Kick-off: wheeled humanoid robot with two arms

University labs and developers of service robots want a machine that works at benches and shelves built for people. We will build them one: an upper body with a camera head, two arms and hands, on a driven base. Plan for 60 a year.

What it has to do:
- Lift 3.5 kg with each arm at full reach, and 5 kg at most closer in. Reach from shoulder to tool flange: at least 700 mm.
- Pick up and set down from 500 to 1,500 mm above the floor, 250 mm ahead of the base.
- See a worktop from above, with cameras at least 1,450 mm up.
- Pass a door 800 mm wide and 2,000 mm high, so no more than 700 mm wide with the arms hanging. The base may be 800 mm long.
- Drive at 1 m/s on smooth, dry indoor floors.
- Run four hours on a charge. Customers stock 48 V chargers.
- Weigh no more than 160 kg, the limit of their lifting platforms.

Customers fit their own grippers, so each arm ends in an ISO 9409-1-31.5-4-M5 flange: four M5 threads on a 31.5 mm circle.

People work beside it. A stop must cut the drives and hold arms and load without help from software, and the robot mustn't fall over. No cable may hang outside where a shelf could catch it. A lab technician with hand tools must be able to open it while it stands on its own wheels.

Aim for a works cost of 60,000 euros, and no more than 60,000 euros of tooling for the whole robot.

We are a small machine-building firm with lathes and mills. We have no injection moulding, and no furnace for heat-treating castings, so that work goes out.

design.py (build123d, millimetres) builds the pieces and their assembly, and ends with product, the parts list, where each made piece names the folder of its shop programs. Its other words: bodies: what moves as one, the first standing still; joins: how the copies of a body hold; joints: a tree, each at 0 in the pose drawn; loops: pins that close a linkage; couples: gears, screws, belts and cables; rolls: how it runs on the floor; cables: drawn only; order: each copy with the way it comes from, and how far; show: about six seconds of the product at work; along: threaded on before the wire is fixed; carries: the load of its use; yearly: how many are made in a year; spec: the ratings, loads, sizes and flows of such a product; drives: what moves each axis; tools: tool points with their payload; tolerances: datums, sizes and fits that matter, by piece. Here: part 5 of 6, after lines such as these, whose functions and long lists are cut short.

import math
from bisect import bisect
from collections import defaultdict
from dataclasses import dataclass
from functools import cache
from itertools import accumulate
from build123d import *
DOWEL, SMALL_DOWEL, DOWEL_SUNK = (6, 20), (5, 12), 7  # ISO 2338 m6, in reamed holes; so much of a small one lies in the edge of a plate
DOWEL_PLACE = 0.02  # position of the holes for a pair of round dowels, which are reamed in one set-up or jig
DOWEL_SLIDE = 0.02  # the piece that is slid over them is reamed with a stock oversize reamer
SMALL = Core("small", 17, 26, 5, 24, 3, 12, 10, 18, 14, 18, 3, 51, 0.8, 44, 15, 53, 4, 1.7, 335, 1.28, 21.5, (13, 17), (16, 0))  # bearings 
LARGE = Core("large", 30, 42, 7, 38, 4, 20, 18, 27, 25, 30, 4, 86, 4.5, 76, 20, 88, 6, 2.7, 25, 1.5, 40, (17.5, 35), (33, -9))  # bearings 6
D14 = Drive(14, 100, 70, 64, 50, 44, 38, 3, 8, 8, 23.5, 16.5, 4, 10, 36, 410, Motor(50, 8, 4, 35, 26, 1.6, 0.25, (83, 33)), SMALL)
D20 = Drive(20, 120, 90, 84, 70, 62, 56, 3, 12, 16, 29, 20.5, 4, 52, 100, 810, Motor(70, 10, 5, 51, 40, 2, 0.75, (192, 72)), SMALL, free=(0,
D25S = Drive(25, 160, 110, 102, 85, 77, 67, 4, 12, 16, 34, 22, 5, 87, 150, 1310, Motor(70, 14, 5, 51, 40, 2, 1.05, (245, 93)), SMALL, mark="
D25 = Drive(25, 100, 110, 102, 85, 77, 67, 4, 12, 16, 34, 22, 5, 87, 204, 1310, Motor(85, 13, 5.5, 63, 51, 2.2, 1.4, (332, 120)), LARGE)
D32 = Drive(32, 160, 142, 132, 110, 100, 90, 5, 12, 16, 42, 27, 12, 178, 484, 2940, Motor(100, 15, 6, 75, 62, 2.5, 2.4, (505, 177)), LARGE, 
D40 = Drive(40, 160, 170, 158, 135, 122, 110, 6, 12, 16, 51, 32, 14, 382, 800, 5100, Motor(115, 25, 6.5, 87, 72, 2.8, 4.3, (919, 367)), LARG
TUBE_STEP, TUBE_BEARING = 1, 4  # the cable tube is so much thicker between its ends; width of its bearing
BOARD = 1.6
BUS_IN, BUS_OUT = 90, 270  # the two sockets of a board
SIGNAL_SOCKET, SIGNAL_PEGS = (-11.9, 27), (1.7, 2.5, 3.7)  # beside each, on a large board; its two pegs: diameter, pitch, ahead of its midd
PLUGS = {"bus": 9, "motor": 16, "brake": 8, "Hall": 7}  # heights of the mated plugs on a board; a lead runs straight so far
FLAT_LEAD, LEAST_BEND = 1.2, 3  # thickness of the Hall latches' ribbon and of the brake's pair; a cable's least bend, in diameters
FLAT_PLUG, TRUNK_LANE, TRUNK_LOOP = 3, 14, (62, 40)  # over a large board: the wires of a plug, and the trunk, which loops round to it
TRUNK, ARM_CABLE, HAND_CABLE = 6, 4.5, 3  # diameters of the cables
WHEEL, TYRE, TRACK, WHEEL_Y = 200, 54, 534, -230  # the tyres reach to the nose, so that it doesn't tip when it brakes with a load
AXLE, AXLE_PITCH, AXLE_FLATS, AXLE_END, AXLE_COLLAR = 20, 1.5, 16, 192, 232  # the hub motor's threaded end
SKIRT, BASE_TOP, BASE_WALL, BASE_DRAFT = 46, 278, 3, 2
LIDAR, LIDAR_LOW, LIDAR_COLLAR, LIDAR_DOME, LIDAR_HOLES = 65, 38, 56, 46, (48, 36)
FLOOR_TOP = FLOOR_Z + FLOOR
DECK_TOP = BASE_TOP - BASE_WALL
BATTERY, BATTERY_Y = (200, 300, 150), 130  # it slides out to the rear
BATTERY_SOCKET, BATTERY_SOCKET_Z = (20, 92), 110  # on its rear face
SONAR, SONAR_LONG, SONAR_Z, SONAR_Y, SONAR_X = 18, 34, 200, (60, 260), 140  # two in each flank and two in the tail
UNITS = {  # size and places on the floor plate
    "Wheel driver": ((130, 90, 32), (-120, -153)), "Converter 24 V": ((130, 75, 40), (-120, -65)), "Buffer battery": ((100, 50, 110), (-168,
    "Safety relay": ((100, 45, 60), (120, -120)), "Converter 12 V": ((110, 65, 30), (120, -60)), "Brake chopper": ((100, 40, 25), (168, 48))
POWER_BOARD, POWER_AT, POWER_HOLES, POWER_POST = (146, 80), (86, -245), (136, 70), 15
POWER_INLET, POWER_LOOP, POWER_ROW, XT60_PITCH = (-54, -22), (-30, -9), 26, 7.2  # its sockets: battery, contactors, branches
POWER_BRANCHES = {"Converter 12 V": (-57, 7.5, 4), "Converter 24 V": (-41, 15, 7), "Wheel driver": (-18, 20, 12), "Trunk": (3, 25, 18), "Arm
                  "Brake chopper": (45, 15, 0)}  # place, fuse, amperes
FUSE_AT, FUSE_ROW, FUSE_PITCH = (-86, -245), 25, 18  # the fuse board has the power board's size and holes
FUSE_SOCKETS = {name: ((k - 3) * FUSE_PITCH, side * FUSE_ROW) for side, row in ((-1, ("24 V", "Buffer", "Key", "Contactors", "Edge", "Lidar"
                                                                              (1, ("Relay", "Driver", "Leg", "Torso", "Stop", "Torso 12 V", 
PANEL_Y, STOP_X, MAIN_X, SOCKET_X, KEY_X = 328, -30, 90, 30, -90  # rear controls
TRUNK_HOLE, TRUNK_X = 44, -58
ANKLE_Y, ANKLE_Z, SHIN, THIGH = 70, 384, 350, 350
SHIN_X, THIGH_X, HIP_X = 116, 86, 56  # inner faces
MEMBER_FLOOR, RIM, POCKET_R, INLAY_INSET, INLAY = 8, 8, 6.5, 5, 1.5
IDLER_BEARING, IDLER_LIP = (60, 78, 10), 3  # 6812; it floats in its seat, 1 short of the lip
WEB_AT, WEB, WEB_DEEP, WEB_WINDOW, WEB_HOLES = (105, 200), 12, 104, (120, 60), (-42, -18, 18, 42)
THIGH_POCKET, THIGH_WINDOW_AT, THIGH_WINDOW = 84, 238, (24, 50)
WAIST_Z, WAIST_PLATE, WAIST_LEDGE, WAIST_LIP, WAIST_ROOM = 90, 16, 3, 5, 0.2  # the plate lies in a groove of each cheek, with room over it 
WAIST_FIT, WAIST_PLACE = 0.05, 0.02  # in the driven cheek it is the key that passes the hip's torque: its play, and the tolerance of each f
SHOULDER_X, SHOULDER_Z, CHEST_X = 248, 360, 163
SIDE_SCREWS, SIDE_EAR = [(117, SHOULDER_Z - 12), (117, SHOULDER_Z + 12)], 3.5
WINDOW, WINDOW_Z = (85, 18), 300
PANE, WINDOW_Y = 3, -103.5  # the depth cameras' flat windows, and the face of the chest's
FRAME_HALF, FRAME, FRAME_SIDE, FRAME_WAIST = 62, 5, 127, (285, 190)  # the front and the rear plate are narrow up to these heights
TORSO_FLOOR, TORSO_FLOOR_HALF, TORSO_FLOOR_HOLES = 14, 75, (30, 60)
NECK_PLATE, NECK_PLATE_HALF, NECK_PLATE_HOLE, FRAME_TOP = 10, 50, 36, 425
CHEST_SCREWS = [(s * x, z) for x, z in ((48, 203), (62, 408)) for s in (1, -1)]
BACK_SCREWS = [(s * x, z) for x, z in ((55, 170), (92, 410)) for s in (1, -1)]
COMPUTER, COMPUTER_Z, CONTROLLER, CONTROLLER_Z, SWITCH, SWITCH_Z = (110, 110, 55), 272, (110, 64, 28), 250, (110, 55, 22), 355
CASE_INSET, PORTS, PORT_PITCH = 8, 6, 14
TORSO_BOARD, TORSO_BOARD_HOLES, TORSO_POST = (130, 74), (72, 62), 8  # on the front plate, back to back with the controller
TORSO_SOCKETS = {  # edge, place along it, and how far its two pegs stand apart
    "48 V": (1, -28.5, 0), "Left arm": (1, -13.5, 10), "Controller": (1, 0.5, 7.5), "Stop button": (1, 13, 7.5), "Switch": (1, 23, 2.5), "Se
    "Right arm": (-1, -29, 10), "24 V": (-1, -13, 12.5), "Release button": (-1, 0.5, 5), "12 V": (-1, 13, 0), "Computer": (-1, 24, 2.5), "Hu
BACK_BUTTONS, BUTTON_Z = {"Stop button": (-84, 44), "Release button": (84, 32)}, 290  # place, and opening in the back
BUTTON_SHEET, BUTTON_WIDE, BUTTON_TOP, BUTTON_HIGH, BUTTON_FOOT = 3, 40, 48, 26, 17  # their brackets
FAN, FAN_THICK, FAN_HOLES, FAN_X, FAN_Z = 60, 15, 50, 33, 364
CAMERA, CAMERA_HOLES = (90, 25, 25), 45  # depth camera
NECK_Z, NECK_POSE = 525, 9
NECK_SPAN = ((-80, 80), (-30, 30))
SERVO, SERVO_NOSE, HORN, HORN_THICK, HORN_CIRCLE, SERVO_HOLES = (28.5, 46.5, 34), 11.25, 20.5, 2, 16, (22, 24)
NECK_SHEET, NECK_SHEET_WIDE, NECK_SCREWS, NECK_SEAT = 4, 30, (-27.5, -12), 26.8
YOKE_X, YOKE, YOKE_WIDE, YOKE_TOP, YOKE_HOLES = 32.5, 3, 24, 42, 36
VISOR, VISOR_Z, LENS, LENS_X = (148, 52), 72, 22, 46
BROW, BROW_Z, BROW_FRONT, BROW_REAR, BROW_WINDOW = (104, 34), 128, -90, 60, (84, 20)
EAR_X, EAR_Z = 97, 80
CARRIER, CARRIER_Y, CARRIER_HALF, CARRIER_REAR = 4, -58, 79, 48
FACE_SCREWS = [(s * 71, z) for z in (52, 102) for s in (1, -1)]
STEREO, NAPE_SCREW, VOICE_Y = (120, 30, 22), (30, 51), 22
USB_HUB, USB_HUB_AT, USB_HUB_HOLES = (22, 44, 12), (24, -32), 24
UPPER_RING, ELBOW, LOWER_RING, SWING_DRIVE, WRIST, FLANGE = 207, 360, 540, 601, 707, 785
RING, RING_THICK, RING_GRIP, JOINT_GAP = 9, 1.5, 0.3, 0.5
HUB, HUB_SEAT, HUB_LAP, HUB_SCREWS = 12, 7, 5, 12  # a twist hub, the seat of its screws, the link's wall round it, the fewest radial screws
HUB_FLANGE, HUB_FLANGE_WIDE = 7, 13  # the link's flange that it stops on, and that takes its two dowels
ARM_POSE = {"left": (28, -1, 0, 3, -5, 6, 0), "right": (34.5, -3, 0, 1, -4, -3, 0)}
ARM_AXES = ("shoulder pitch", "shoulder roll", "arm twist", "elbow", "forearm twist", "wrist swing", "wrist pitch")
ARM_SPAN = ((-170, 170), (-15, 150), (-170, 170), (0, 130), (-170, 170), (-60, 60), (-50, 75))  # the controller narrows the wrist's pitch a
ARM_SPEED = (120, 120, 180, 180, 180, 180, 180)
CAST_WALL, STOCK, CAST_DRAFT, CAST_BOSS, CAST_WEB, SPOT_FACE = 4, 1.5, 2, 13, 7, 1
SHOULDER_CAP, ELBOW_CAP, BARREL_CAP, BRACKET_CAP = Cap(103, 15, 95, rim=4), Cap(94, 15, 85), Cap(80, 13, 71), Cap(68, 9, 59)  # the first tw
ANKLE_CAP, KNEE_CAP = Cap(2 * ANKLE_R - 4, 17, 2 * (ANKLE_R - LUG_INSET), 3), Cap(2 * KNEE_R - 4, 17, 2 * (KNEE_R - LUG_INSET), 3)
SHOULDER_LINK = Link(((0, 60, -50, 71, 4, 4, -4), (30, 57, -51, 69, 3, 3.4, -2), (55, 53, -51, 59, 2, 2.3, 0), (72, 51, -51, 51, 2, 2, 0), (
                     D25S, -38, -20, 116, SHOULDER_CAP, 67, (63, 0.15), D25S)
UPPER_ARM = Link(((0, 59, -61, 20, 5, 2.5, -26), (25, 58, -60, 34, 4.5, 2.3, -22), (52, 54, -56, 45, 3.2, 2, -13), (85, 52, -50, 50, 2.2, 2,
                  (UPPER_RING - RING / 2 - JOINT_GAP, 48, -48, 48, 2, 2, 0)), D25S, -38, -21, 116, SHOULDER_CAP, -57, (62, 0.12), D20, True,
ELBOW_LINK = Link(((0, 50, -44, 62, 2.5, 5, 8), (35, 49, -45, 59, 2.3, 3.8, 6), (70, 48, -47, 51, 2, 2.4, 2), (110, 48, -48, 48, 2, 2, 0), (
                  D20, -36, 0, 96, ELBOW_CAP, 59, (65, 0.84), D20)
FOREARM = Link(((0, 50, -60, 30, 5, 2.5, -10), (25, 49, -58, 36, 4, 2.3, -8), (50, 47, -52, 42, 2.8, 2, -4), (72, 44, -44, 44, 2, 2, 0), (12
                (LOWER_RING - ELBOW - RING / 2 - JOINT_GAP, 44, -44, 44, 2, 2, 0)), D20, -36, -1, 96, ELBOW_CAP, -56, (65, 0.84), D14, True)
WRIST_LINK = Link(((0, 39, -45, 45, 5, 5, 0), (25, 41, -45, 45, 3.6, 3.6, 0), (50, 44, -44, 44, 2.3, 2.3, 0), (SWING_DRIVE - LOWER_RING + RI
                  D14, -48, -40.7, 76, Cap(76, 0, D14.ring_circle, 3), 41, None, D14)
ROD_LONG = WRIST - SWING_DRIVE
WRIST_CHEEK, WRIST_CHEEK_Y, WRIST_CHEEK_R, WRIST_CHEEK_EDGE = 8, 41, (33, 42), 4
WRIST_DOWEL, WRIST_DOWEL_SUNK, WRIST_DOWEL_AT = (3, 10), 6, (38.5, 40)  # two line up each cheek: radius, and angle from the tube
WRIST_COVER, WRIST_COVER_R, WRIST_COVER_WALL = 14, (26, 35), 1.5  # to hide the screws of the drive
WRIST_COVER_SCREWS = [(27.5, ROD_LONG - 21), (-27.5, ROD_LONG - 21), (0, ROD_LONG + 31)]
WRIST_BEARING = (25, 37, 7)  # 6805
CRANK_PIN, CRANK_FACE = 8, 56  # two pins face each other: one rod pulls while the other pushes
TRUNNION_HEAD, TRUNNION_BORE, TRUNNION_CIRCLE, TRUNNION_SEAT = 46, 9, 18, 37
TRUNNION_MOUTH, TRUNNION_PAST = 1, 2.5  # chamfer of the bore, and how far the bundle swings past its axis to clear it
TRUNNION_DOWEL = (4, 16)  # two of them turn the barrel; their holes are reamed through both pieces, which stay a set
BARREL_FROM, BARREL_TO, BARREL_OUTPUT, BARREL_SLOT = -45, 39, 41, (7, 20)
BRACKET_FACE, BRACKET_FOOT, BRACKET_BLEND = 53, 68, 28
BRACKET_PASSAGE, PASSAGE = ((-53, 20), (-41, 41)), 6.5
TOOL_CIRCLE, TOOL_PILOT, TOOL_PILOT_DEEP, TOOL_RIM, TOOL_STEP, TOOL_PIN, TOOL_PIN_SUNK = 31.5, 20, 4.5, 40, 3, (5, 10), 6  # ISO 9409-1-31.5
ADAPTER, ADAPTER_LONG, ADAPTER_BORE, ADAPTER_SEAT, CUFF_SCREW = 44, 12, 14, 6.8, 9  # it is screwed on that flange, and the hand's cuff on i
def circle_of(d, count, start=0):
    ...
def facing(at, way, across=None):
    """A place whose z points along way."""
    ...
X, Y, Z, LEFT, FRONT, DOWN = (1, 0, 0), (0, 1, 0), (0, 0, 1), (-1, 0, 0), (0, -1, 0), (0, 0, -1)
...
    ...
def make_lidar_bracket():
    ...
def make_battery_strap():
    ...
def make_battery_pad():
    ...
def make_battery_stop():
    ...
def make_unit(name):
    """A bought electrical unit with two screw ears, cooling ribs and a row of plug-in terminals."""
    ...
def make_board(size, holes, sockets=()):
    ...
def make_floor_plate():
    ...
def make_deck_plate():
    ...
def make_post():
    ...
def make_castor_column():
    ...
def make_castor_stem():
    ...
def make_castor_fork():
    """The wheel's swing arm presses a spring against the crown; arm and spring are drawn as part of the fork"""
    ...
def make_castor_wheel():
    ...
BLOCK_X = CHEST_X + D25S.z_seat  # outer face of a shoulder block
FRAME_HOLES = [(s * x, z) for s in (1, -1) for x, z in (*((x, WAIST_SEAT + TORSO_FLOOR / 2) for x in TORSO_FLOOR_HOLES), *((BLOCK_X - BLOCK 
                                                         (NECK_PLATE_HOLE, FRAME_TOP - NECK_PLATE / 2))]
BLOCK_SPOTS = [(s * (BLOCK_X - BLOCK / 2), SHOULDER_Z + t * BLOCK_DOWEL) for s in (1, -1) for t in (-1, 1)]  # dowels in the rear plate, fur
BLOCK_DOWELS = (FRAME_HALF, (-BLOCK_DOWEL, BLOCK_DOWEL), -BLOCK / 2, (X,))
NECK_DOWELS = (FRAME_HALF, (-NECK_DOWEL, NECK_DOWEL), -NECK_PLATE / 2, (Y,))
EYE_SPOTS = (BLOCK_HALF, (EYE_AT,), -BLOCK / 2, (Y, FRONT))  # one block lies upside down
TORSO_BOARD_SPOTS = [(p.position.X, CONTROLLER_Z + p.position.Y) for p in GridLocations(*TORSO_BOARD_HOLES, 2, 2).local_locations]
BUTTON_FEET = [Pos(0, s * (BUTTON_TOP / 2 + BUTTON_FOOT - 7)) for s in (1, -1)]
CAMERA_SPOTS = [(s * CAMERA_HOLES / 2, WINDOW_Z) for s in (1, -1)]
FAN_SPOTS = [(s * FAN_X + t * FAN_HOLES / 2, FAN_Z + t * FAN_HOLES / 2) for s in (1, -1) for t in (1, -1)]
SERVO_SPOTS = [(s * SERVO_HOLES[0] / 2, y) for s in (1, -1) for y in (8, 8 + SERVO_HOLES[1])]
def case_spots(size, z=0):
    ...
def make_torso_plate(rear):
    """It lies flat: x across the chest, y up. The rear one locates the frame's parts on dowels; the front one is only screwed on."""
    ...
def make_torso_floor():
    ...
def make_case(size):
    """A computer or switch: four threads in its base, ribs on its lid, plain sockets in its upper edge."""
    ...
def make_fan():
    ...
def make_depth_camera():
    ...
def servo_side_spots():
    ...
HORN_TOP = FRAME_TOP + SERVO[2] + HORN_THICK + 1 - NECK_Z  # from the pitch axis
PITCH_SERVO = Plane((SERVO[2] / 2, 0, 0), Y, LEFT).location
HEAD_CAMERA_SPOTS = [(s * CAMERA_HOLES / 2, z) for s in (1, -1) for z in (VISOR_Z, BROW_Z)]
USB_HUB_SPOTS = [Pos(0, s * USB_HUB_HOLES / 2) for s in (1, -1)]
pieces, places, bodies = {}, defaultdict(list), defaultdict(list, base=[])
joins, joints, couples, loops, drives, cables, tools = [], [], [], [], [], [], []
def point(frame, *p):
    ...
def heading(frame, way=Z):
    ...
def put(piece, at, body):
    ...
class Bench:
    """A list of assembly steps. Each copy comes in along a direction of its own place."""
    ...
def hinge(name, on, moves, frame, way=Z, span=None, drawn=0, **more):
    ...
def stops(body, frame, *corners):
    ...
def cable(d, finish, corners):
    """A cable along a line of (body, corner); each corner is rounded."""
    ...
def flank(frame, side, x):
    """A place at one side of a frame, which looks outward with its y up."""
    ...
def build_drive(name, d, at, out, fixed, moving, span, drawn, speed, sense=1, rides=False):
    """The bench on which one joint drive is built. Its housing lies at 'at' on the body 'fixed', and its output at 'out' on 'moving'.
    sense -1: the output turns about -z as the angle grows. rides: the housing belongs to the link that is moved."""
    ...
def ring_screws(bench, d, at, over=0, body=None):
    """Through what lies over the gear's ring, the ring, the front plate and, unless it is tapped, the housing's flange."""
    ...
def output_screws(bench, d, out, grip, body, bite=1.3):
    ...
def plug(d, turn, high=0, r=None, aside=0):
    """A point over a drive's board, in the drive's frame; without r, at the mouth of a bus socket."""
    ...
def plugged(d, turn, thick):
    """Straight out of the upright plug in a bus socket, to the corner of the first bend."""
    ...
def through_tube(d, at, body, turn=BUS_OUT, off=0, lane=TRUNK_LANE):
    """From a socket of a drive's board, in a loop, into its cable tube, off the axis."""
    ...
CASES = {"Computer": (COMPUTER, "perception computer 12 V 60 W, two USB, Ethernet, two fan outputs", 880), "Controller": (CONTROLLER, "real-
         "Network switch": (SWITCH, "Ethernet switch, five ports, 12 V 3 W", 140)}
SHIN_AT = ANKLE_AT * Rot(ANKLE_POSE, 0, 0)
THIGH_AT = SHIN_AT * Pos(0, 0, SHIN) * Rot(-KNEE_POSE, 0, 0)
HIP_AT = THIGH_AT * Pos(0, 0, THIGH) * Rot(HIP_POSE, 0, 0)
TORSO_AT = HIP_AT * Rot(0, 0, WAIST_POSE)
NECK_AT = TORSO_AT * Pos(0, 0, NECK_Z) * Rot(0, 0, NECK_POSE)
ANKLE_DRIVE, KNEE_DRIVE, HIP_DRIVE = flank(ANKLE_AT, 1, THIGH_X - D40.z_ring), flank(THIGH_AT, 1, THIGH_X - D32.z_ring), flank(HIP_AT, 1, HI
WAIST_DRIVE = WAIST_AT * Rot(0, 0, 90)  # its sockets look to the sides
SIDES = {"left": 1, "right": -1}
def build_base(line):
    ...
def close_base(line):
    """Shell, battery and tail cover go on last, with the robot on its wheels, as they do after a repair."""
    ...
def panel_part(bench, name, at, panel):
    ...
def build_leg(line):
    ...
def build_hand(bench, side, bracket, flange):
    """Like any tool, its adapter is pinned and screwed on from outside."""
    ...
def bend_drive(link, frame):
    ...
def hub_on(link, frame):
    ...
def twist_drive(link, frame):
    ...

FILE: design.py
def build_arm(line, side):
    """The first drive and its hub go into the closed frame; the rest of the arm is built aside and hung on that hub."""
    s, (pitch, roll, twist, elbow, turn, swing, nod) = SIDES[side], ARM_POSE[side]
    names = [f"{side} {axis}" for axis in ARM_AXES]
    links = ["torso", *(f"{side} {link}" for link in ("shoulder", "upper arm", "elbow link", "forearm", "wrist link", "wrist barrel", "hand"))]
    crank = f"{side} crank"
    root = flank(TORSO_AT * Pos(0, 0, SHOULDER_Z), s, CHEST_X)
    a1 = TORSO_AT * Pos(s * SHOULDER_X, 0, SHOULDER_Z) * Rot(-pitch, 0, 0)
    a2 = a1 * Rot(0, -s * roll, 0)
    a3 = a2 * Pos(0, 0, -ELBOW) * Rot(0, 0, s * twist)
    a4 = a3 * Rot(0, s * elbow, 0)
    housing = a3 * Rot(0, 0, 180)  # the elbow's drive lies in front
    a5 = a4 * Pos(0, 0, ELBOW - SWING_DRIVE) * Rot(0, 0, s * turn)
    wrist = a5 * Pos(0, 0, -ROD_LONG)
    a6 = wrist * Rot(0, s * swing, 0)
    shoulder, upper, fore, barrel = a1 * Rot(0, -90 * s, 0), a2 * TURNED, a4 * FLIP, flank(a6, s, 0)
    bracket = a6 * Rot(-nod, 0, 0) * Plane((0, 0, 0), (0, -s, 0), DOWN).location
    arm = Bench("torso")

    def drive(k, d, at, out, sense, moving=None, bench=arm):
        bench.group(f"{names[k]} drive", build_drive(names[k], d, at, out, links[k], moving or links[k + 1], ARM_SPAN[k], ARM_POSE[side][k], ARM_SPEED[k], sense), at)

    def twist_joint(k, at, piece, link, frame, sense, band=None):
        d, hub, bench = link.twist, hub_on(link, frame), arm if band else line
        drive(k, d, at, hub, sense, bench=bench)
        ring_screws(bench, d, at)
        arm.body = bench.body = links[k + 1]
        disc = bench.fit(f"Twist hub {d.name}", hub)
        output_screws(bench, d, hub, HUB_SEAT, arm.body)
        bench.dowels(DOWEL, HUB, [hub * p * Pos(0, 0, HUB) for p in hub_dowels(link)], disc)
        tube = arm.fit(piece, frame, DOWN)
        if band:
            arm.countersunk(link.hub_screw, HUB_LAP, [frame * p for p in hub_screws(link)])
            ring = put(band, frame * Pos(0, 0, link.end - RING), arm.body)
            arm.steps.append({"put": [ring], "in_place": "opened"})
            joins.append([ring, tube, "clamp"])
        return tube

    def bend_joint(k, link, frame, piece, fork, fork_frame, cap, sense):
        at, out = bend_drive(link, frame), bend_drive(fork, fork_frame)
        drive(k, link.drive, at, out, sense)
        ring_screws(arm, link.drive, at)
        arm.cap(cap, link.cap, frame * ALONG_Y * Pos(0, 0, link.cap_y))
        arm.body = links[k + 1]
        arm.fit(piece, fork_frame, FRONT)
        output_screws(arm, fork.drive, out, CAST_WEB, arm.body)
        arm.cap(cap, fork.cap, fork_frame * ALONG_Y * Pos(0, 0, fork.cap_y) * TURNED)

    twist_joint(0, root, "Shoulder link", SHOULDER_LINK, shoulder, -s)
    bend_joint(1, SHOULDER_LINK, shoulder, "Upper arm", UPPER_ARM, upper, "Shoulder cap", s)
    twist_joint(2, twist_drive(UPPER_ARM, upper), "Elbow link", ELBOW_LINK, housing, -s, "Upper ring")
    bend_joint(3, ELBOW_LINK, housing, "Forearm", FOREARM, fore, "Elbow cap", s)
    arm.buttons(5, [fore * prow_screw()])
    wrist_link = twist_joint(4, twist_drive(FOREARM, fore), "Wrist link", WRIST_LINK, a5, -s, "Lower ring")
    arm.dowels(WRIST_DOWEL, WRIST_DOWEL_SUNK, [a5 * p for p in WRIST_DOWELS], wrist_link)

    # the wrist: a drive in the wrist link swings the barrel through a crank and two rods; the drive in the barrel nods the hand
    swing_at, crank_at = bend_drive(WRIST_LINK, a5), bend_drive(WRIST_LINK, a5 * Rot(0, s * swing, 0))
    nod_at, nod_out = barrel * Pos(0, 0, BARREL_OUTPUT) * Rot(0, 0, D14.start - 90 * s), bracket * facing((0, -BARREL_OUTPUT, 0), FRONT)
    drive(5, D14, swing_at, crank_at, -s, crank)
    cheeks, trunnions = ([frame * Rot(0, 0, back) * ACROSS.location for back in (0, 180)] for frame in (wrist, a6))
    knuckle = Bench(links[6])
    knuckle.fit("Wrist barrel", barrel)
    knuckle.group(f"{names[6]} drive", build_drive(names[6], D14, nod_at, nod_out, links[6], links[7], ARM_SPAN[6], nod, ARM_SPEED[6], -s), nod_at)
    ring_screws(knuckle, D14, nod_at)
    knuckle.cap("Barrel cap", BARREL_CAP, barrel * Pos(0, 0, BARREL_FROM) * TURNED)
    for k, (plate, trunnion) in enumerate(zip(cheeks, trunnions)):
        at = plate * Pos(0, 0, WRIST_CHEEK_Y)
        sunk = WRIST_CHEEK - 3.5
        arm.fit("Wrist cheek", at)
        if k == 0:
            ring_screws(arm, D14, swing_at, sunk)
            arm.group(f"{side} wrist", knuckle, a5, DOWN)
        else:
            arm.screws(3, sunk, [at * Pos(0, ROD_LONG, sunk) * p for p in D14.ring_holes])
        pinned = Bench(links[6])
        lower = pinned.fit("Trunnion", trunnion)
        _, inner = pinned.unit([("Wrist bearing outer", links[5]), ("Wrist bearing inner", links[6])], at * Pos(0, 0, WRIST_CHEEK - WRIST_BEARING[2]), DOWN, 30)
        pinned.dowels(TRUNNION_DOWEL, TRUNNION_DOWEL[1] / 2, [trunnion * p * Pos(0, 0, TRUNNION_SEAT) * FLIP for p in TRUNNION_DOWELS], lower)
        arm.group(f"{side} {('front', 'rear')[k]} trunnion", pinned, trunnion, travel=40)
        joins.append([lower, inner, "press"])
        arm.screws(3, CRANK_FACE - 3.2 - TRUNNION_SEAT, [trunnion * p * Pos(0, 0, CRANK_FACE - 3.2) for p in circle_of(TRUNNION_CIRCLE, 4, 45)], links[6], 2.5)
        if k == 0:
            upper_crank = arm.fit("Crank", crank_at, travel=30, body=crank)
            output_screws(arm, D14, crank_at, CRANK_FACE + WRIST_LINK.output - 3.2, crank)
            hinge(f"{side} wrist trunnion", links[5], links[6], wrist, (0, s, 0))
            for coupler, spot in zip((f"{side} rod", f"{side} second rod"), CRANK_SPOTS):
                eye, top = trunnion * spot * Pos(0, 0, CRANK_FACE), crank_at * spot * Pos(0, 0, CRANK_FACE + WRIST_LINK.output)
                arm.fit("Wrist rod", eye * Rot(0, 0, s * swing) * Pos(0, 0, 0.1), travel=30, body=coupler)
                joins.extend([[arm.fit("Crank pin", eye, travel=30, body=links[6]), lower, "press"], [arm.fit("Crank pin", top, travel=30, body=crank), upper_crank, "press"]])
                hinge(coupler, crank, coupler, top)
                loops.append({"between": [coupler, links[6]], "at": point(eye), "axis": heading(eye)})
        arm.fit("Wrist cover", at * Pos(0, 0, WRIST_CHEEK), travel=30)
        arm.screws(2.5, WRIST_COVER - 4, [at * Pos(*p, WRIST_CHEEK + WRIST_COVER - 4) for p in WRIST_COVER_SCREWS])
    arm.body = links[7]
    holder = arm.fit("Wrist bracket", bracket, FRONT)
    output_screws(arm, D14, nod_out, BRACKET_FACE - 5 - BARREL_OUTPUT, arm.body)
    arm.cap("Bracket cap", BRACKET_CAP, bracket * ALONG_Y * Pos(0, 0, -BRACKET_FACE) * TURNED)
    build_hand(arm, side, holder, bracket * Pos(0, 0, FLANGE - WRIST))
    arm_frames[side] = links, root, shoulder, upper, housing, fore, a5, a6, barrel, nod_at, bracket
    line.group(f"{side} arm", arm, root)
    line.countersunk(SHOULDER_LINK.hub_screw, HUB_LAP, [shoulder * p for p in hub_screws(SHOULDER_LINK)])
    line.body = "torso"

# ================================================================ torso and head
def build_head(line):
    plate_at, horn = TORSO_AT * Pos(0, 0, FRAME_TOP), NECK_AT * Pos(0, 0, FRAME_TOP - NECK_Z)
    neck = Bench("torso")
    neck.dowels(SMALL_DOWEL, DOWEL_SUNK, [plate_at * p for p in edge_spots(*NECK_DOWELS)], neck.fit("Neck plate", plate_at))
    yaw = neck.step([put("Servo case", plate_at, "torso"), put("Servo horn", horn, "neck")], plate_at, Z, 60)
    neck.screws(2.5, NECK_PLATE, [plate_at * Pos(*p, -NECK_PLATE) * FLIP for p in SERVO_SPOTS], bite=1.6)
    neck.body = "neck"
    neck.fit("Neck post", NECK_AT)
    neck.screws(2, NECK_SHEET, [NECK_AT * p * Pos(0, 0, HORN_TOP + NECK_SHEET) for p in circle_of(HORN_CIRCLE, 4, 45)], bite=1)
    nod = neck.unit([("Servo case", "neck"), ("Servo horn with idler", "head")], NECK_AT * PITCH_SERVO, LEFT, 60)
    neck.screws(2.5, NECK_SHEET, [NECK_AT * PITCH_SERVO * p * Pos(0, 0, NECK_SHEET) for p in servo_side_spots()], bite=1.2)
    neck.fit("Neck cover", NECK_AT, travel=80)
    neck.screws(3, 0, [NECK_AT * Pos(0, NECK_SEAT, z) * ALONG_Y for z in NECK_SCREWS], length=12)
    neck.body = "head"
    neck.several("Horn spacer", [flank(NECK_AT, s, SERVO[2] / 2 + HORN_THICK + 1) for s in (1, -1)], travel=30)
    neck.fit("Head yoke", NECK_AT * Rot(0, 0, 90))
    neck.screws(2, 0, [flank(NECK_AT, s, YOKE_X + YOKE) * p for s in (1, -1) for p in circle_of(HORN_CIRCLE, 4, 45)], length=18)
    tray, hub_at = Bench("head"), NECK_AT * Pos(*USB_HUB_AT, YOKE_TOP)
    carrier = tray.fit("Head carrier", NECK_AT)
    tray.fit("USB hub", hub_at * Pos(0, 0, CARRIER))
    tray.screws(3, CARRIER, [hub_at * p * FLIP for p in USB_HUB_SPOTS])
    neck.group("carrier", tray, NECK_AT)
    neck.screws(3, CARRIER, [NECK_AT * Pos(s * YOKE_HOLES / 2, 0, YOKE_TOP + CARRIER) for s in (1, -1)], bite=1)
    for piece, z in (("Stereo camera", VISOR_Z), ("Depth camera", BROW_Z)):
        neck.fit(piece, NECK_AT * Pos(0, CARRIER_Y, z) * ACROSS.location, travel=50)
    neck.screws(3, CARRIER, [NECK_AT * Pos(x, CARRIER_Y + CARRIER, z) * ALONG_Y for x, z in HEAD_CAMERA_SPOTS])
    joins.append([neck.fit("Voice module", NECK_AT * Pos(0, VOICE_Y, YOKE_TOP + CARRIER), travel=120), carrier, "glue"])
    face = Bench("head")
    shell = face.fit("Face shell", NECK_AT)
    for piece in ("Visor", "Chin plate"):
        joins.append([face.fit(piece, NECK_AT, FRONT, 30), shell, "glue"])
    joins.append([face.fit("Brow window", NECK_AT * Pos(0, BROW_FRONT + PANE, BROW_Z) * ACROSS.location, travel=30), shell, "glue"])
    for s in (1, -1):
        joins.append([face.fit("Ear cap", flank(NECK_AT * Pos(0, 0, EAR_Z), s, EAR_X + 0.5), travel=20), shell, "glue"])
    neck.group("face", face, NECK_AT, FRONT)
    neck.tappers(13, [NECK_AT * Pos(x, CARRIER_Y + CARRIER, z) * ALONG_Y for x, z in FACE_SCREWS])
    neck.fit("Nape shell", NECK_AT, Y)
    neck.tappers(13, [NECK_AT * Pos(s * NAPE_SCREW[0], CARRIER_REAR + 3, NAPE_SCREW[1]) * ALONG_Y for s in (1, -1)])
    line.group("head", neck, TORSO_AT, FRONT)
    for name, on, moves, way, span, drawn, by in (("neck yaw", "torso", "neck", Z, NECK_SPAN[0], NECK_POSE, yaw), ("neck pitch", "neck", "head", X, NECK_SPAN[1], 0, nod)):
        hinge(name, on, moves, NECK_AT, way, span, drawn)
        drives.append({"joint": name, "by": by, "rated": 0.8, "peak": 4.1, "speed": 90})


FRONT_PLATE, REAR_PLATE = (TORSO_AT * Rot(0, 0, turn) * ACROSS.offset(FRAME_HALF).location for turn in (0, 180))


def build_torso(line):
    line.body = "torso"
    front, rear = Bench("torso"), Bench("torso")
    front.fit("Front torso plate", FRONT_PLATE)
    rear.fit("Rear torso plate", REAR_PLATE)
    for bench, at, name, z in ((front, FRONT_PLATE, "Controller", CONTROLLER_Z), (front, FRONT_PLATE, "Network switch", SWITCH_Z), (rear, REAR_PLATE, "Computer", COMPUTER_Z)):
        bench.fit(name, at * Pos(0, z) * TURNED)
        bench.screws(3, FRAME, [at * Pos(*p, FRAME) for p in case_spots(CASES[name][0], z)])
    front.fit("Depth camera", FRONT_PLATE * Pos(0, WINDOW_Z, FRAME))
    front.screws(3, FRAME, [FRONT_PLATE * Pos(*p) * FLIP for p in CAMERA_SPOTS])
    front.several("Board post short", [FRONT_PLATE * Pos(*p, FRAME) for p in TORSO_BOARD_SPOTS])
    front.fit("Torso board", FRONT_PLATE * Pos(0, CONTROLLER_Z, FRAME + TORSO_POST))
    front.screws(3, BOARD, [FRONT_PLATE * Pos(*p, FRAME + TORSO_POST + BOARD) for p in TORSO_BOARD_SPOTS], bite=1.4)
    rear.several("Fan", [REAR_PLATE * Pos(s * FAN_X, FAN_Z, FRAME) for s in (1, -1)])
    rear.screws(4, FAN_THICK, [REAR_PLATE * Pos(*p, FRAME + FAN_THICK) for p in FAN_SPOTS], bite=1.25)
    for name, (x, _) in BACK_BUTTONS.items():
        holder, at = Bench("torso"), REAR_PLATE * Pos(x, BUTTON_Z, FRAME)
        holder.fit("Button bracket", at)
        panel_part(holder, name, at * Pos(0, 0, BUTTON_HIGH), BUTTON_SHEET)
        rear.group(name.lower(), holder, at, travel=60)
        rear.screws(4, BUTTON_SHEET, [at * p * Pos(0, 0, BUTTON_SHEET) for p in BUTTON_FEET], bite=1.25)

    def screw_on(at, spots):
        line.screws(5, FRAME, [at * Pos(*p, FRAME) for p in spots])

    # the bare shoulder blocks and the head each go on two dowels of the rear plate; the front plate closes the frame before the arms hang on it
    line.group("rear frame", rear, REAR_PLATE, travel=100)
    screw_on(REAR_PLATE, [(x, z) for x, z in FRAME_HOLES if z < WINDOW_Z])
    for side, s in SIDES.items():
        block, seat = Bench("torso"), flank(TORSO_AT * Pos(0, 0, SHOULDER_Z), s, BLOCK_X) * Rot(0, 0, 90 - 90 * s)
        block.dowels(SMALL_DOWEL, DOWEL_SUNK, [seat * p for p in edge_spots(*BLOCK_DOWELS)], block.fit("Shoulder block", seat))
        block.fit("Eye bolt", seat * edge_spots(*EYE_SPOTS)[s < 0] * Rot(0, 0, 90), travel=30)
        line.group(f"{side} shoulder block", block, TORSO_AT, FRONT)
        screw_on(REAR_PLATE, [(x, z) for x, z in FRAME_HOLES if -s * x > TORSO_FLOOR_HALF])
    build_head(line)
    screw_on(REAR_PLATE, [(x, z) for x, z in FRAME_HOLES if abs(x) == NECK_PLATE_HOLE])
    line.group("front frame", front, FRONT_PLATE, travel=100)
    screw_on(FRONT_PLATE, FRAME_HOLES + BLOCK_SPOTS)
    for side in SIDES:
        build_arm(line, side)
    for turn, at in ((0, FRONT_PLATE), (180, REAR_PLATE)):
        for piece in ("Chest side A", "Chest side B"):
            line.fit(piece, TORSO_AT * Rot(0, 0, turn), FRONT, 90)
        line.screws(3, SIDE_EAR, [at * Pos(s * x, z, FRAME + SIDE_EAR) for x, z in SIDE_SCREWS for s in (1, -1)], bite=1.4)
    for name, way in (("Chest", FRONT), ("Back", Y)):
        half = Bench("torso")
        shell = half.fit(f"{name} shell", TORSO_AT)
        for piece in (f"Lower {name.lower()} anchor", f"Upper {name.lower()} anchor"):
            joins.append([half.fit(piece, TORSO_AT, (0, -way[1], 0)), shell, "glue"])
        if way == FRONT:
            joins.append([half.fit("Chest window", TORSO_AT * Pos(0, WINDOW_Y + PANE, WINDOW_Z) * ACROSS.location, travel=30), shell, "glue"])
        line.group(name.lower(), half, TORSO_AT, way)
        if way == FRONT:
            line.tappers(13, [FRONT_PLATE * Pos(*p) * FLIP for p in CHEST_SCREWS])
    line.screws(4, 4, [REAR_PLATE * Pos(*p, FRAME + 4) for p in BACK_SCREWS], bite=1.25)


arm_frames, line = {}, Bench("base")
build_base(line)
build_leg(line)
build_torso(line)
close_base(line)


# ================================================================ cables
# Side by side through the stub axles: diameter, colour, place in the row, angle in the waist's tube, height at which it turns into that tube
RISERS = {"48 V": (TRUNK, "orange plastic", -7, 288, 64), "24 V": (5, "yellow plastic", -1.2, 216, 71), "12 V": (4, "red plastic", 3.6, 144, 70), "Ethernet": (4, "blue plastic", 7.9, 72, 67)}
WAIST_RING = 5.8  # radius on which they and the trunk lie in that tube
RISER_WAYS = {  # in the torso: height of the first corner, and the next ones
    "48 V": (216, (64, -28, 230), (96, -52, 224)), "24 V": (204, (-94, -58, 230)), "12 V": (198, (-54, -8, 246), (-98, -58, 266)), "Ethernet": (202, (12, -10, 306), (12, -32, 406))}


def wire_base():
    """Each unit's terminals stand along its front upper edge. A cable rises straight out of its plug, runs across at its own height and comes straight down."""
    def terminal(name, x=0, k=0):
        (_, wide, high), *spots = UNITS[name]
        return [(spots[k][0] + x, spots[k][1] + 7 - wide / 2, FLOOR_TOP + high)]

    def on_board(at, x, y):
        return [(at[0] + x, at[1] + y, FLOOR_TOP + POWER_POST + BOARD)]

    def branch(name):
        return on_board(POWER_AT, POWER_BRANCHES[name][0], POWER_ROW)

    def loop(s):
        return on_board(POWER_AT, POWER_LOOP[0] + s * XT60_PITCH / 2, POWER_LOOP[1])

    def inlet(s):
        return on_board(POWER_AT, POWER_INLET[0], POWER_INLET[1] + s * XT60_PITCH / 2)

    def fused(name, shift=0):
        return on_board(FUSE_AT, FUSE_SOCKETS[name][0] + shift, FUSE_SOCKETS[name][1])

    def contactor(k, x):
        return terminal("Contactor", x, k)

    def battery(x, up=0):
        return [(x, BATTERY_Y + BATTERY[1] / 2 + 12 + out, FLOOR_TOP + BATTERY_SOCKET_Z + up) for out in (0, 22)]

    def panel(x):
        return [(x, PANEL_Y, BASE_TOP - 42)]

    def behind(at, x, *depths):
        return [tuple(point(at, x, 0, -depth)) for depth in depths]

    def sonar(k, s):
        return behind(SONAR_SPOTS[k], 4 * s, SONAR_LONG, SONAR_LONG + 26)

    def lidar(y, out):
        return [tuple(point(LIDAR_AT, -LIDAR / 2 - x, y, 12 - LIDAR_LOW)) for x in (0, out)]

    def axle(s):
        return [(s * x, WHEEL_Y, WHEEL / 2) for x in ((TRACK - TYRE) / 2, AXLE_END - 19)]

    def ankle(aside):
        x, y, z = point(ANKLE_DRIVE, *plug(D40, BUS_OUT, FLAT_PLUG, None, aside))
        return [(x, y, z), (x, y, z - 20), (TRUNK_X + 10, y, DECK_TOP + 10)]

    def riser(name):
        return [(TRUNK_X - 6, ANKLE_Y + RISERS[name][2], ANKLE_Z)]

    def arch(start, end, z, *between):
        return stops("base", Pos(), *dict.fromkeys([*start, *((*p[:2], z) for p in (start[-1], *between, end[-1])), *end[::-1]]))

    # 48 V
    cable(5, "red plastic", arch(battery(84, 5), inlet(1), 167, (124, 314), (124, -110)))
    cable(5, "black plastic", arch(battery(76, -5), inlet(-1), 188, (115, 265), (110, -95)))
    cable(4, "red plastic", arch(panel(MAIN_X), battery(56), 162, (70, PANEL_Y)))
    cable(5, "black rubber", arch(panel(SOCKET_X), battery(SOCKET_X)[:1], 162))
    cable(5, "orange plastic", arch(loop(-1), contactor(0, -18), 142))
    cable(5, "orange plastic", arch(contactor(0, 18), contactor(1, 18), 176))
    cable(5, "orange plastic", arch(contactor(1, -18), loop(1), 142, (105, -235)))
    cable(5, "black rubber", arch(branch("Wheel driver"), terminal("Wheel driver", 50), 150))
    cable(5, "black rubber", arch(branch("Converter 24 V"), terminal("Converter 24 V", 45), 112, (30, -125)))
    cable(4, "black rubber", arch(branch("Converter 12 V"), terminal("Converter 12 V", -40), 126))
    cable(4, "black rubber", arch(branch("Brake chopper"), terminal("Brake chopper", -35), 118))
    cable(TRUNK, "orange plastic", arch(branch("Trunk"), ankle(0), 208))
    cable(6, "black rubber", arch(axle(1), terminal("Wheel driver", 25), 174, (100, -230)))
    cable(6, "black rubber", arch(axle(-1), terminal("Wheel driver", -45), 138))
    # 24 V, the brakes' rail and the stop loop
    cable(7, "red plastic", arch(terminal("Converter 24 V", -45), fused("24 V"), 118))
    cable(4, "red plastic", arch(terminal("Buffer battery", 30), fused("Buffer"), 178))
    cable(2.5, "yellow plastic", arch(fused("Contactors", -1.5), contactor(0, -9), 156))
    cable(2.5, "yellow plastic", arch(contactor(0, 9), contactor(1, 9), 134, (115, -205)))
    cable(2.5, "yellow plastic", arch(contactor(1, -9), fused("Contactors", 1.5), 150))
    cable(3, "yellow plastic", arch(terminal("Safety relay", -10), contactor(0, 0), 136))
    cable(3, "yellow plastic", arch(terminal("Safety relay", 30), contactor(1, 0), 136))
    cable(4, "yellow plastic", arch(fused("Relay"), terminal("Safety relay", -35), 220))
    cable(4, "yellow plastic", arch(fused("Driver"), terminal("Wheel driver", -10), 104))
    cable(4, "yellow plastic", arch(fused("Leg"), ankle(SIGNAL_SOCKET[0]), 206, (-60, -85)))
    cable(3, "yellow plastic", arch(panel(STOP_X), fused("Stop"), 212, (-50, 215), (-70, 80)))
    cable(4.5, "yellow plastic", arch(panel(KEY_X), fused("Key"), 208, (-130, 190), (-125, 5)))
    cable(3, "yellow plastic", arch(behind(EDGE_LEAD_AT, 0, 0, 40), fused("Edge"), 100))
    # 12 V
    cable(6, "red plastic", arch(terminal("Converter 12 V", -15), fused("12 V"), 132))
    cable(3, "red plastic", arch(lidar(-8, 14), fused("Lidar"), 100))
    cable(3, "grey plastic", arch(sonar(0, -1), fused("Sonars"), 160, (-215, 30)))
    for k in range(len(SONAR_SPOTS) - 1):  # from sonar to sonar, round the castors' columns
        start, end = sonar(k, 1), sonar(k + 1, -1)
        (x, _, z), (_, y, _) = sorted((start[-1], end[-1]), key=lambda p: p[1])
        cable(3, "grey plastic", stops("base", Pos(), *start, *[(x, y, z)] * (k % 2), *end[::-1]))
    return {"48 V": arch(branch("Arms"), riser("48 V"), 230), "24 V": arch(fused("Torso"), riser("24 V"), 226),
            "12 V": arch(fused("Torso 12 V"), riser("12 V"), 214), "Ethernet": arch(lidar(8, 30), riser("Ethernet"), 242, (-160, 55))}


def wire_leg(risers):
    """The trunk runs from drive to drive through the hollow shafts; what feeds the torso and the arms runs through the stub axles."""
    lane, window, gap = MEMBER_FLOOR + 10, THIGH_WINDOW_AT, 4.5 - HIP_X

    def up_the_shin(s, y=0):
        return stops("shin", SHIN_AT, (s * (SHIN_X + lane), y, 0), (s * (SHIN_X + lane), y, SHIN))

    def up_the_thigh(s, y=0):
        return stops("thigh", THIGH_AT, (s * 45, y, WEB_AT[1] + 10), (s * (THIGH_X + lane), y, window + 18), (s * (THIGH_X + lane), y, THIGH))

    def out_of(d, at, body, *radii):
        return stops(body, at, *(plug(d, BUS_IN, FLAT_PLUG, r) for r in (None, *radii)))

    cable(TRUNK, "orange plastic", through_tube(D40, ANKLE_DRIVE, "base", BUS_IN) + up_the_shin(1) + through_tube(D32, KNEE_DRIVE, "thigh")[::-1])
    cable(TRUNK, "orange plastic", out_of(D32, KNEE_DRIVE, "thigh", WEB_AT[0]) + up_the_thigh(1) + through_tube(D32, HIP_DRIVE, "hip")[::-1])
    cable(TRUNK, "orange plastic", out_of(D32, HIP_DRIVE, "hip", 45, 62) + stops("hip", HIP_AT, (-2, 0, 65), (WAIST_RING, 0, 84))
          + through_tube(D25, WAIST_DRIVE, "torso", off=WAIST_RING, lane=TRUNK_LANE + 5)[::-1])
    for name, (d, finish, y, turn, under) in RISERS.items():
        u, v, _ = (Rot(0, 0, turn) * Pos(WAIST_RING, 0)).position
        (top, *between), end = RISER_WAYS[name], switch_port(3) if name == "Ethernet" else torso_socket(name, d)
        cable(d, finish, risers[name] + up_the_shin(-1, y) + stops("thigh", THIGH_AT, (-50, y, 0)) + up_the_thigh(-1, y)
              + stops("hip", HIP_AT, (gap, y, 0), (gap, y, 25), (gap + 9, 1.3 * y, under), (u, v, under))
              + stops("torso", TORSO_AT, (u, v, WAIST_Z - D25.z_board + 4), (u, v, top), *between, *end[::-1]))


def port(size, z, side, k):
    """Straight up out of the plug in socket k of a case on the front (-1) or rear (1) plate."""
    return [((k - (PORTS - 1) / 2) * PORT_PITCH, side * (FRAME_HALF - 9), z + size[1] / 2 + up) for up in (-8, 10, 22)]


def controller_port(k):
    return port(CONTROLLER, CONTROLLER_Z, -1, k)


def switch_port(k):
    return port(SWITCH, SWITCH_Z, -1, k)


def computer_port(k):
    return port(COMPUTER, COMPUTER_Z, 1, k)


def torso_socket(name, d):
    """Straight out of the plug in a lying socket of the torso board, past the plate's edge."""
    side, along, _ = TORSO_SOCKETS[name]
    return [(side * (TORSO_BOARD[0] / 2 + out), -FRAME_HALF - FRAME - TORSO_POST - BOARD - 3, CONTROLLER_Z + along) for out in (0, 11.5, 12 + LEAST_BEND * d)]


def wire_torso():
    """Every cable has a socket of its own. Those of the torso board go round the edges of the front plate."""
    def way(start, end, *between):
        return stops("torso", TORSO_AT, *start, *between, *end[::-1])

    def branch(name, d, finish, end, *between, onward=()):
        cable(d, finish, [*way(torso_socket(name, d), end, *between), *onward])

    def hub(k, z=YOKE_TOP + CARRIER + USB_HUB[2] - 4):
        return USB_HUB_AT[0], USB_HUB_AT[1] + k * USB_HUB[1] / 5, z

    def to_hub(x, k):
        return (stops("torso", TORSO_AT, (x, -26, 405), (x, -26, 470)) + stops("neck", NECK_AT, (x, -19, -20), (x, -19, 26))
                + stops("head", NECK_AT, (x, -23, top - 6), (x, -23, top + 20), hub(k, top + 20), hub(k)))

    def button(name):
        return [(-BACK_BUTTONS[name][0], FRAME_HALF + FRAME + BUTTON_HIGH - 42 - out, BUTTON_Z) for out in (0, 14)]

    def arm(s):
        return stops("torso", flank(TORSO_AT * Pos(0, 0, SHOULDER_Z), s, CHEST_X), *plugged(D25S, BUS_IN, ARM_CABLE)[::-1])

    top, yaw_nose, nod_front = YOKE_TOP + CARRIER + USB_HUB[2], (6, -SERVO_NOSE, FRAME_TOP + 14), -SERVO[0] / 2
    branch("Left arm", ARM_CABLE, "black rubber", [], (92, -70, 252), (69, -28, 330), (48, -6, 364), onward=arm(1))
    branch("Right arm", ARM_CABLE, "black rubber", [], (-100, -70, 236), (-48, -8, 350), onward=arm(-1))
    branch("Controller", 4, "yellow plastic", controller_port(5), (100, -52, 280), (72, -30, 304))
    branch("Stop button", 3, "yellow plastic", button("Stop button"), (86, -64, 256))
    branch("Release button", 3, "yellow plastic", button("Release button"), (-90, -64, 244))
    branch("Switch", 2.5, "red plastic", switch_port(5), (84, -49, 254), (54, -50, 396))
    branch("Computer", 4, "red plastic", computer_port(0), (-90, -54, 292), (-42, 40, 350))
    branch("Hub", 2, "red plastic", [], (-84, -60, 286), (-46, -36, 342), onward=to_hub(-4, -2))
    branch("Servos", 2.5, "black rubber", [yaw_nose, (10, -30, yaw_nose[2]), (10, -30, 410)], (88, -48, 290), (74, -36, 304))
    cable(2.5, "black rubber", stops("torso", TORSO_AT, (-8, -SERVO_NOSE, FRAME_TOP + 24), (-8, -24, FRAME_TOP + 24)) + stops("neck", NECK_AT, (-8, -25, -22), (-8, nod_front, -22)))
    cable(3, "yellow plastic", stops("torso", WAIST_DRIVE, *(plug(D25, BUS_IN, FLAT_PLUG, r, -SIGNAL_SOCKET[0]) for r in (SIGNAL_SOCKET[1] + 6, 64))) + way([], controller_port(0), (-44, -40, 300)))
    cable(3, "blue plastic", way(switch_port(2), computer_port(2), (-14, -26, 398)))
    cable(3, "blue plastic", way(switch_port(1), controller_port(1), (-28, -38, 400), (-28, -22, 358)))
    cable(3, "black rubber", way([(0, -FRAME_HALF - FRAME, WINDOW_Z), (0, -25, WINDOW_Z)], computer_port(5), (24, 24, 340)))
    cable(4, "black rubber", way(computer_port(3), [], (4, 14, 378)) + to_hub(1, -1))
    for k in (1, 4):  # a fan's two leads, from its hub
        x, y, z = computer_port(k)[0]
        for finish, u in (("red plastic", x - 1), ("black plastic", x + 1)):
            cable(1.5, finish, way([(u, FRAME_HALF + FRAME, FAN_Z - 6), (u, y, FAN_Z - 6)], [(u, y, z)]))
    for k, x, z in ((0, 12, VISOR_Z + STEREO[1] / 2), (1, -12, BROW_Z - CAMERA[1] / 2)):
        cable(3, "black rubber", stops("head", NECK_AT, hub(k), hub(k, 100), (x, CARRIER_Y - 12, 100), (x, CARRIER_Y - 12, z)))
    cable(3, "black rubber", stops("head", NECK_AT, hub(2), hub(2, top + 16), (16, VOICE_Y, top + 16), (16, VOICE_Y, top)))

def wire_arm(side):
    """48 V, 24 V, the brakes' rail and the bus run from each board, through its drive's tube, to the next."""
    links, root, shoulder, upper, elbow, fore, wrist_link, swung, barrel, nod_at, bracket = arm_frames[side]
    d = ARM_CABLE

    def into_socket(body, at, drive, thick, *way):
        """Past the board's rim, over it, and straight down into the plug. The way is (x, y, height over the board); its last corner lies level with the plug's bend."""
        *way, (x, y) = way
        down = plugged(drive, BUS_IN, thick)[::-1]
        return stops(body, at, *((u, v, down[-1][2] - high) for u, v, high in way), (x, y, down[0][2]), *down)

    def to_bend_drive(body, link, frame):
        way = ((-29.5, 17, 4), (-23, 14)) if link.prow else ((-11, 40.5, -21), (-38, -5, -3), (-1, -14.5))
        return stops(body, frame, (0, 0, link.end - 3)) + into_socket(body, bend_drive(link, frame), link.drive, d, *way)

    def to_twist_drive(body, link, frame):
        r = link.drive.out / 2
        return stops(body, frame, (0, link.cap_y + 1, 0), (0, link.cap_y + 1, r - 10), (0, link.output, r + 22)) + stops(body, twist_drive(link, frame), plug(link.twist, BUS_IN, 28), plug(link.twist, BUS_IN))

    cable(d, "black rubber", through_tube(D25S, root, links[0]) + to_bend_drive(links[1], SHOULDER_LINK, shoulder))
    cable(d, "black rubber", through_tube(D25S, bend_drive(SHOULDER_LINK, shoulder), links[1]) + to_twist_drive(links[2], UPPER_ARM, upper))
    cable(d, "black rubber", through_tube(D20, twist_drive(UPPER_ARM, upper), links[2]) + to_bend_drive(links[3], ELBOW_LINK, elbow))
    cable(d, "black rubber", through_tube(D20, bend_drive(ELBOW_LINK, elbow), links[3]) + to_twist_drive(links[4], FOREARM, fore))
    cable(d, "black rubber", through_tube(D14, twist_drive(FOREARM, fore), links[4]) + to_bend_drive(links[5], WRIST_LINK, wrist_link))
    lane, (mouth, end) = CRANK_FACE + 3, BRACKET_PASSAGE
    cable(HAND_CABLE, "black rubber", stops(links[5], bend_drive(WRIST_LINK, wrist_link), plug(D14, BUS_OUT)) + stops(links[5], wrist_link, (0, lane, -SMALL.socket), (0, lane, -ROD_LONG - TRUNNION_PAST))
          + stops(links[6], nod_at * Rot(0, 0, -D14.start), (0, TRUNNION_SEAT + 1.5, TRUNNION_PAST - BARREL_OUTPUT)) + into_socket(links[6], nod_at, D14, HAND_CABLE, (11.5, 29, -19), (-16.5, 25.5, 1), (-20, 21.5)))
    along = lambda z: (0, mouth[0] + (z - mouth[1]) * (end[0] - mouth[0]) / (end[1] - mouth[1]), z)
    cable(HAND_CABLE, "black rubber", stops(links[6], nod_at, *plugged(D14, BUS_OUT, HAND_CABLE), plug(D14, BUS_OUT, PLUGS["bus"] + LEAST_BEND * HAND_CABLE, 0))
          + stops(links[7], bracket, (0, along(13)[1], 0), along(13), along(56), *((0, y, BRACKET_FOOT + HAND_CABLE / 2) for y in (-17, 3.5)), (0, 0, FLANGE - WRIST + ADAPTER_LONG + 6)))


wire_leg(wire_base())
wire_torso()
for side in SIDES:
    wire_arm(side)


# ================================================================ close places of the dowels and of the hip's key
tolerances = {"together": [["Wrist barrel", "Trunnion"], ["Deck plate", "Pedestal cheek"], ["Deck plate", "Pedestal idler cheek"]]}  # screwed up, reamed through both and marked as sets


def dowel_holes(piece, d, spots, z):
    features = tolerances.setdefault(piece, {"general": "ISO 2768-mK", "features": []})["features"]
    features.extend({"at": point(at, 0, 0, z), "d": d, "size": "H7", "position": DOWEL_PLACE} for at in spots)


for name, link in (("Shoulder link", SHOULDER_LINK), ("Elbow link", ELBOW_LINK), ("Wrist link", WRIST_LINK)):
    dowel_holes(f"Twist hub {link.twist.name}", DOWEL[0], hub_dowels(link), HUB / 2)
    dowel_holes(name, DOWEL[0] + DOWEL_SLIDE, hub_dowels(link), link.end - HUB - HUB_FLANGE / 2)
dowel_holes("Wrist link", WRIST_DOWEL[0], WRIST_DOWELS, -WRIST_DOWEL_SUNK / 2)
dowel_holes("Wrist cheek", WRIST_DOWEL[0] + DOWEL_SLIDE, WRIST_CHEEK_DOWELS, (WRIST_DOWEL[1] - WRIST_DOWEL_SUNK) / 2)
dowel_holes("Wrist bracket", TOOL_PIN[0], [TOOL_PIN_AT], FLANGE - WRIST - TOOL_PIN_SUNK / 2)
dowel_holes("Hand adapter", TOOL_PIN[0] + DOWEL_SLIDE, [TOOL_PIN_AT], (TOOL_PIN[1] - TOOL_PIN_SUNK) / 2)
for name, datum, face in (("Waist plate", [HIP_X, 0, WAIST_PLATE], [HIP_X, 0, 0]), ("Hip cheek", [0, WAIST_Z - WAIST_PLATE, WAIST_LEDGE / 2], [0, WAIST_Z + WAIST_FIT, WAIST_LEDGE / 2])):
    tolerances[name] = {"general": "ISO 2768-mK", "datums": [datum], "features": [{"at": at, "place": WAIST_PLACE} for at in (datum, face)]}


def copies(name, piece):
    return [at * piece for at in places[name]]


if __name__ == "__main__":
    assembly = Compound(children=[
        *copies("Floor plate", make_floor_plate()),  # Floor plate
        *copies("Post", make_post()),  # Post
        *copies("Countersunk screw M8x20", make_countersunk_screw(8, 20)),  # Countersunk screw M8x20
        *copies("Wheel driver", make_unit("Wheel driver")),  # Wheel driver
        *copies("Safety relay", make_unit("Safety relay")),  # Safety relay
        *copies("Contactor", make_unit("Contactor")),  # Contactor
        *copies("Converter 24 V", make_unit("Converter 24 V")),  # Converter 24 V
        *copies("Buffer battery", make_unit("Buffer battery")),  # Buffer battery
        *copies("Converter 12 V", make_unit("Converter 12 V")),  # Converter 12 V
        *copies("Brake chopper", make_unit("Brake chopper")),  # Brake chopper
        *copies("Screw M4x8", make_cap_screw(4, 8)),  # Screw M4x8
        *copies("Board post small", make_standoff(SMALL.post)),  # Board post small
        *copies("Power board", make_board(POWER_BOARD, POWER_HOLES)),  # Power board
        *copies("Fuse board", make_board(POWER_BOARD, POWER_HOLES)),  # Fuse board
        *copies("Screw M3x6", make_cap_screw(3, 6)),  # Screw M3x6
        *copies("Battery strap", make_battery_strap()),  # Battery strap
        *copies("Battery pad", make_battery_pad()),  # Battery pad
        *copies("Battery stop", make_battery_stop()),  # Battery stop
        *copies("Screw M5x10", make_cap_screw(5, 10)),  # Screw M5x10
        *copies("Skirt bracket", make_skirt_bracket()),  # Skirt bracket
        *copies("Screw M4x10", make_cap_screw(4, 10)),  # Screw M4x10
        *copies("Lidar bracket", make_lidar_bracket()),  # Lidar bracket
        *copies("Lidar", make_lidar()),  # Lidar
        *copies("Screw M3x10", make_cap_screw(3, 10)),  # Screw M3x10
        *copies("Deck plate", make_deck_plate()),  # Deck plate
        *copies("Dowel 6x20", make_dowel(6, 20)),  # Dowel 6x20
        *copies("Pedestal cheek", make_pedestal_cheek(idler=False)),  # Pedestal cheek
        *copies("Housing 40", make_housing(D40)),  # Housing 40
        *copies("Stator 40", make_stator(D40)),  # Stator 40
        *copies("Rotor bearing large outer", make_outer_ring(LARGE.journal, LARGE.bearing, LARGE.bearing_wide)),  # Rotor bearing large outer
        *copies("Rotor bearing large inner", make_inner_ring(LARGE.journal, LARGE.bearing, LARGE.bearing_wide)),  # Rotor bearing large inner
        *copies("Rotor shaft 40", make_rotor_shaft(D40)),  # Rotor shaft 40
        *copies("Rotor 40", make_rotor(D40)),  # Rotor 40
        *copies("Bearing shim large", make_bearing_shim(LARGE)),  # Bearing shim large
        *copies("Front plate 40", make_front_plate(D40)),  # Front plate 40
        *copies("Shaft seal large", make_shaft_seal(LARGE)),  # Shaft seal large
        *copies("Gear ring 40", make_gear_ring(D40)),  # Gear ring 40
        *copies("Gear output 40", make_gear_output(D40)),  # Gear output 40
        *copies("Wave generator 40", make_wave_generator(D40)),  # Wave generator 40
        *copies("Output disc 40", make_output_disc(D40)),  # Output disc 40
        *copies("Felt ring large", make_felt_ring(LARGE)),  # Felt ring large
        *copies("Cable tube 40", make_cable_tube(D40)),  # Cable tube 40
        *copies("Lead bush large", make_lead_bush(LARGE)),  # Lead bush large
        *copies("Brake large", make_brake(LARGE)),  # Brake large
        *copies("Brake disc large", make_brake_disc(LARGE)),  # Brake disc large
        *copies("Board post large", make_standoff(LARGE.post)),  # Board post large
        *copies("Encoder hub large", make_encoder_hub(LARGE)),  # Encoder hub large
        *copies("Motor encoder ring large", make_motor_encoder_ring(LARGE)),  # Motor encoder ring large
        *copies("Tube bearing large outer", make_outer_ring(LARGE.tube, LARGE.tube_bearing, TUBE_BEARING)),  # Tube bearing large outer
        *copies("Tube bearing large inner", make_inner_ring(LARGE.tube, LARGE.tube_bearing, TUBE_BEARING)),  # Tube bearing large inner
        *copies("Output encoder ring large", make_output_encoder_ring(LARGE)),  # Output encoder ring large
        *copies("Drive board large", make_drive_board(LARGE)),  # Drive board large
        *copies("Screw M6x60", make_cap_screw(6, 60)),  # Screw M6x60
        *copies("Pedestal idler cheek", make_pedestal_cheek(idler=True)),  # Pedestal idler cheek
        *copies("Screw M8x25", make_cap_screw(8, 25)),  # Screw M8x25
        *copies("Castor column", make_castor_column()),  # Castor column
        *copies("Screw M8x18", make_cap_screw(8, 18)),  # Screw M8x18
        *copies("Castor stem", make_castor_stem()),  # Castor stem
        *copies("Castor fork", make_castor_fork()),  # Castor fork
        *copies("Castor wheel", make_castor_wheel()),  # Castor wheel
        *copies("Pedestal cover", make_pedestal_cover()),  # Pedestal cover
        *copies("Screw M3x20", make_cap_screw(3, 20)),  # Screw M3x20
        *copies("Screw M3x12", make_cap_screw(3, 12)),  # Screw M3x12
        *copies("Output spacer 40", make_output_spacer(D40)),  # Output spacer 40
        *copies("Stub axle", make_stub_axle()),  # Stub axle
        *copies("Idler bearing outer", make_outer_ring(*IDLER_BEARING, floats=True)),  # Idler bearing outer
        *copies("Idler bearing inner", make_inner_ring(*IDLER_BEARING, floats=True)),  # Idler bearing inner
        *copies("Shin member", make_shin_member()),  # Shin member
        *copies("Screw M6x30", make_cap_screw(6, 30)),  # Screw M6x30
        *copies("Shin tie", make_shin_tie()),  # Shin tie
        *copies("Screw M6x20", make_cap_screw(6, 20)),  # Screw M6x20
        *copies("Thigh plate", make_thigh_plate(idler=False)),  # Thigh plate
        *copies("Housing 32", make_housing(D32)),  # Housing 32
        *copies("Stator 32", make_stator(D32)),  # Stator 32
        *copies("Rotor shaft 32", make_rotor_shaft(D32)),  # Rotor shaft 32
        *copies("Rotor 32", make_rotor(D32)),  # Rotor 32
        *copies("Front plate 32", make_front_plate(D32)),  # Front plate 32
        *copies("Gear ring 32", make_gear_ring(D32)),  # Gear ring 32
        *copies("Gear output 32", make_gear_output(D32)),  # Gear output 32
        *copies("Wave generator 32", make_wave_generator(D32)),  # Wave generator 32
        *copies("Output disc 32", make_output_disc(D32)),  # Output disc 32
        *copies("Cable tube 32", make_cable_tube(D32)),  # Cable tube 32
        *copies("Screw M5x50", make_cap_screw(5, 50)),  # Screw M5x50
        *copies("Thigh web", make_thigh_web()),  # Thigh web
        *copies("Torso floor", make_torso_floor()),  # Torso floor
        *copies("Dowel 5x12", make_dowel(5, 12)),  # Dowel 5x12
        *copies("Housing 25", make_housing(D25)),  # Housing 25
        *copies("Stator 25", make_stator(D25)),  # Stator 25
        *copies("Rotor shaft 25", make_rotor_shaft(D25)),  # Rotor shaft 25
        *copies("Rotor 25", make_rotor(D25)),  # Rotor 25
        *copies("Front plate 25", make_front_plate(D25)),  # Front plate 25
        *copies("Gear ring 25", make_gear_ring(D25)),  # Gear ring 25
        *copies("Gear output 25", make_gear_output(D25)),  # Gear output 25
        *copies("Wave generator 25", make_wave_generator(D25)),  # Wave generator 25
        *copies("Output disc 25", make_output_disc(D25)),  # Output disc 25
        *copies("Cable tube 25", make_cable_tube(D25)),  # Cable tube 25
        *copies("Screw M4x40", make_cap_screw(4, 40)),  # Screw M4x40
        *copies("Waist plate", make_waist_plate()),  # Waist plate
        *copies("Hip cheek", make_hip_cheek(idler=False)),  # Hip cheek
        *copies("Screw M5x55", make_cap_screw(5, 55)),  # Screw M5x55
        *copies("Screw M6x16", make_cap_screw(6, 16)),  # Screw M6x16
        *copies("Hip idler cheek", make_hip_cheek(idler=True)),  # Hip idler cheek
        *copies("Hip cover", make_hip_cover()),  # Hip cover
        *copies("Output spacer 32", make_output_spacer(D32)),  # Output spacer 32
        *copies("Screw M5x30", make_cap_screw(5, 30)),  # Screw M5x30
        *copies("Thigh idler plate", make_thigh_plate(idler=True)),  # Thigh idler plate
        *copies("Front thigh cover", make_thigh_cover(-1)),  # Front thigh cover
        *copies("Rear thigh cover", make_thigh_cover(1)),  # Rear thigh cover
        *copies("Tapping screw 16", make_tapping_screw(16)),  # Tapping screw 16
        *copies("Thigh inlay", make_thigh_inlay()),  # Thigh inlay
        *copies("Screw M3x8", make_cap_screw(3, 8)),  # Screw M3x8
        *copies("Knee cap", make_cap(KNEE_CAP)),  # Knee cap
        *copies("Shin inlay", make_shin_inlay()),  # Shin inlay
        *copies("Ankle cap", make_cap(ANKLE_CAP)),  # Ankle cap
        *copies("Front torso plate", make_torso_plate(rear=False)),  # Front torso plate
        *copies("Rear torso plate", make_torso_plate(rear=True)),  # Rear torso plate
        *copies("Controller", make_case(CONTROLLER)),  # Controller
        *copies("Network switch", make_case(SWITCH)),  # Network switch
        *copies("Board post short", make_standoff(TORSO_POST, 4)),  # Board post short
        *copies("Torso board", make_board(TORSO_BOARD, TORSO_BOARD_HOLES, TORSO_SOCKETS.values())),  # Torso board
        *copies("Computer", make_case(COMPUTER)),  # Computer
        *copies("Depth camera", make_depth_camera()),  # Depth camera
        *copies("Fan", make_fan()),  # Fan
        *copies("Screw M4x20", make_cap_screw(4, 20)),  # Screw M4x20
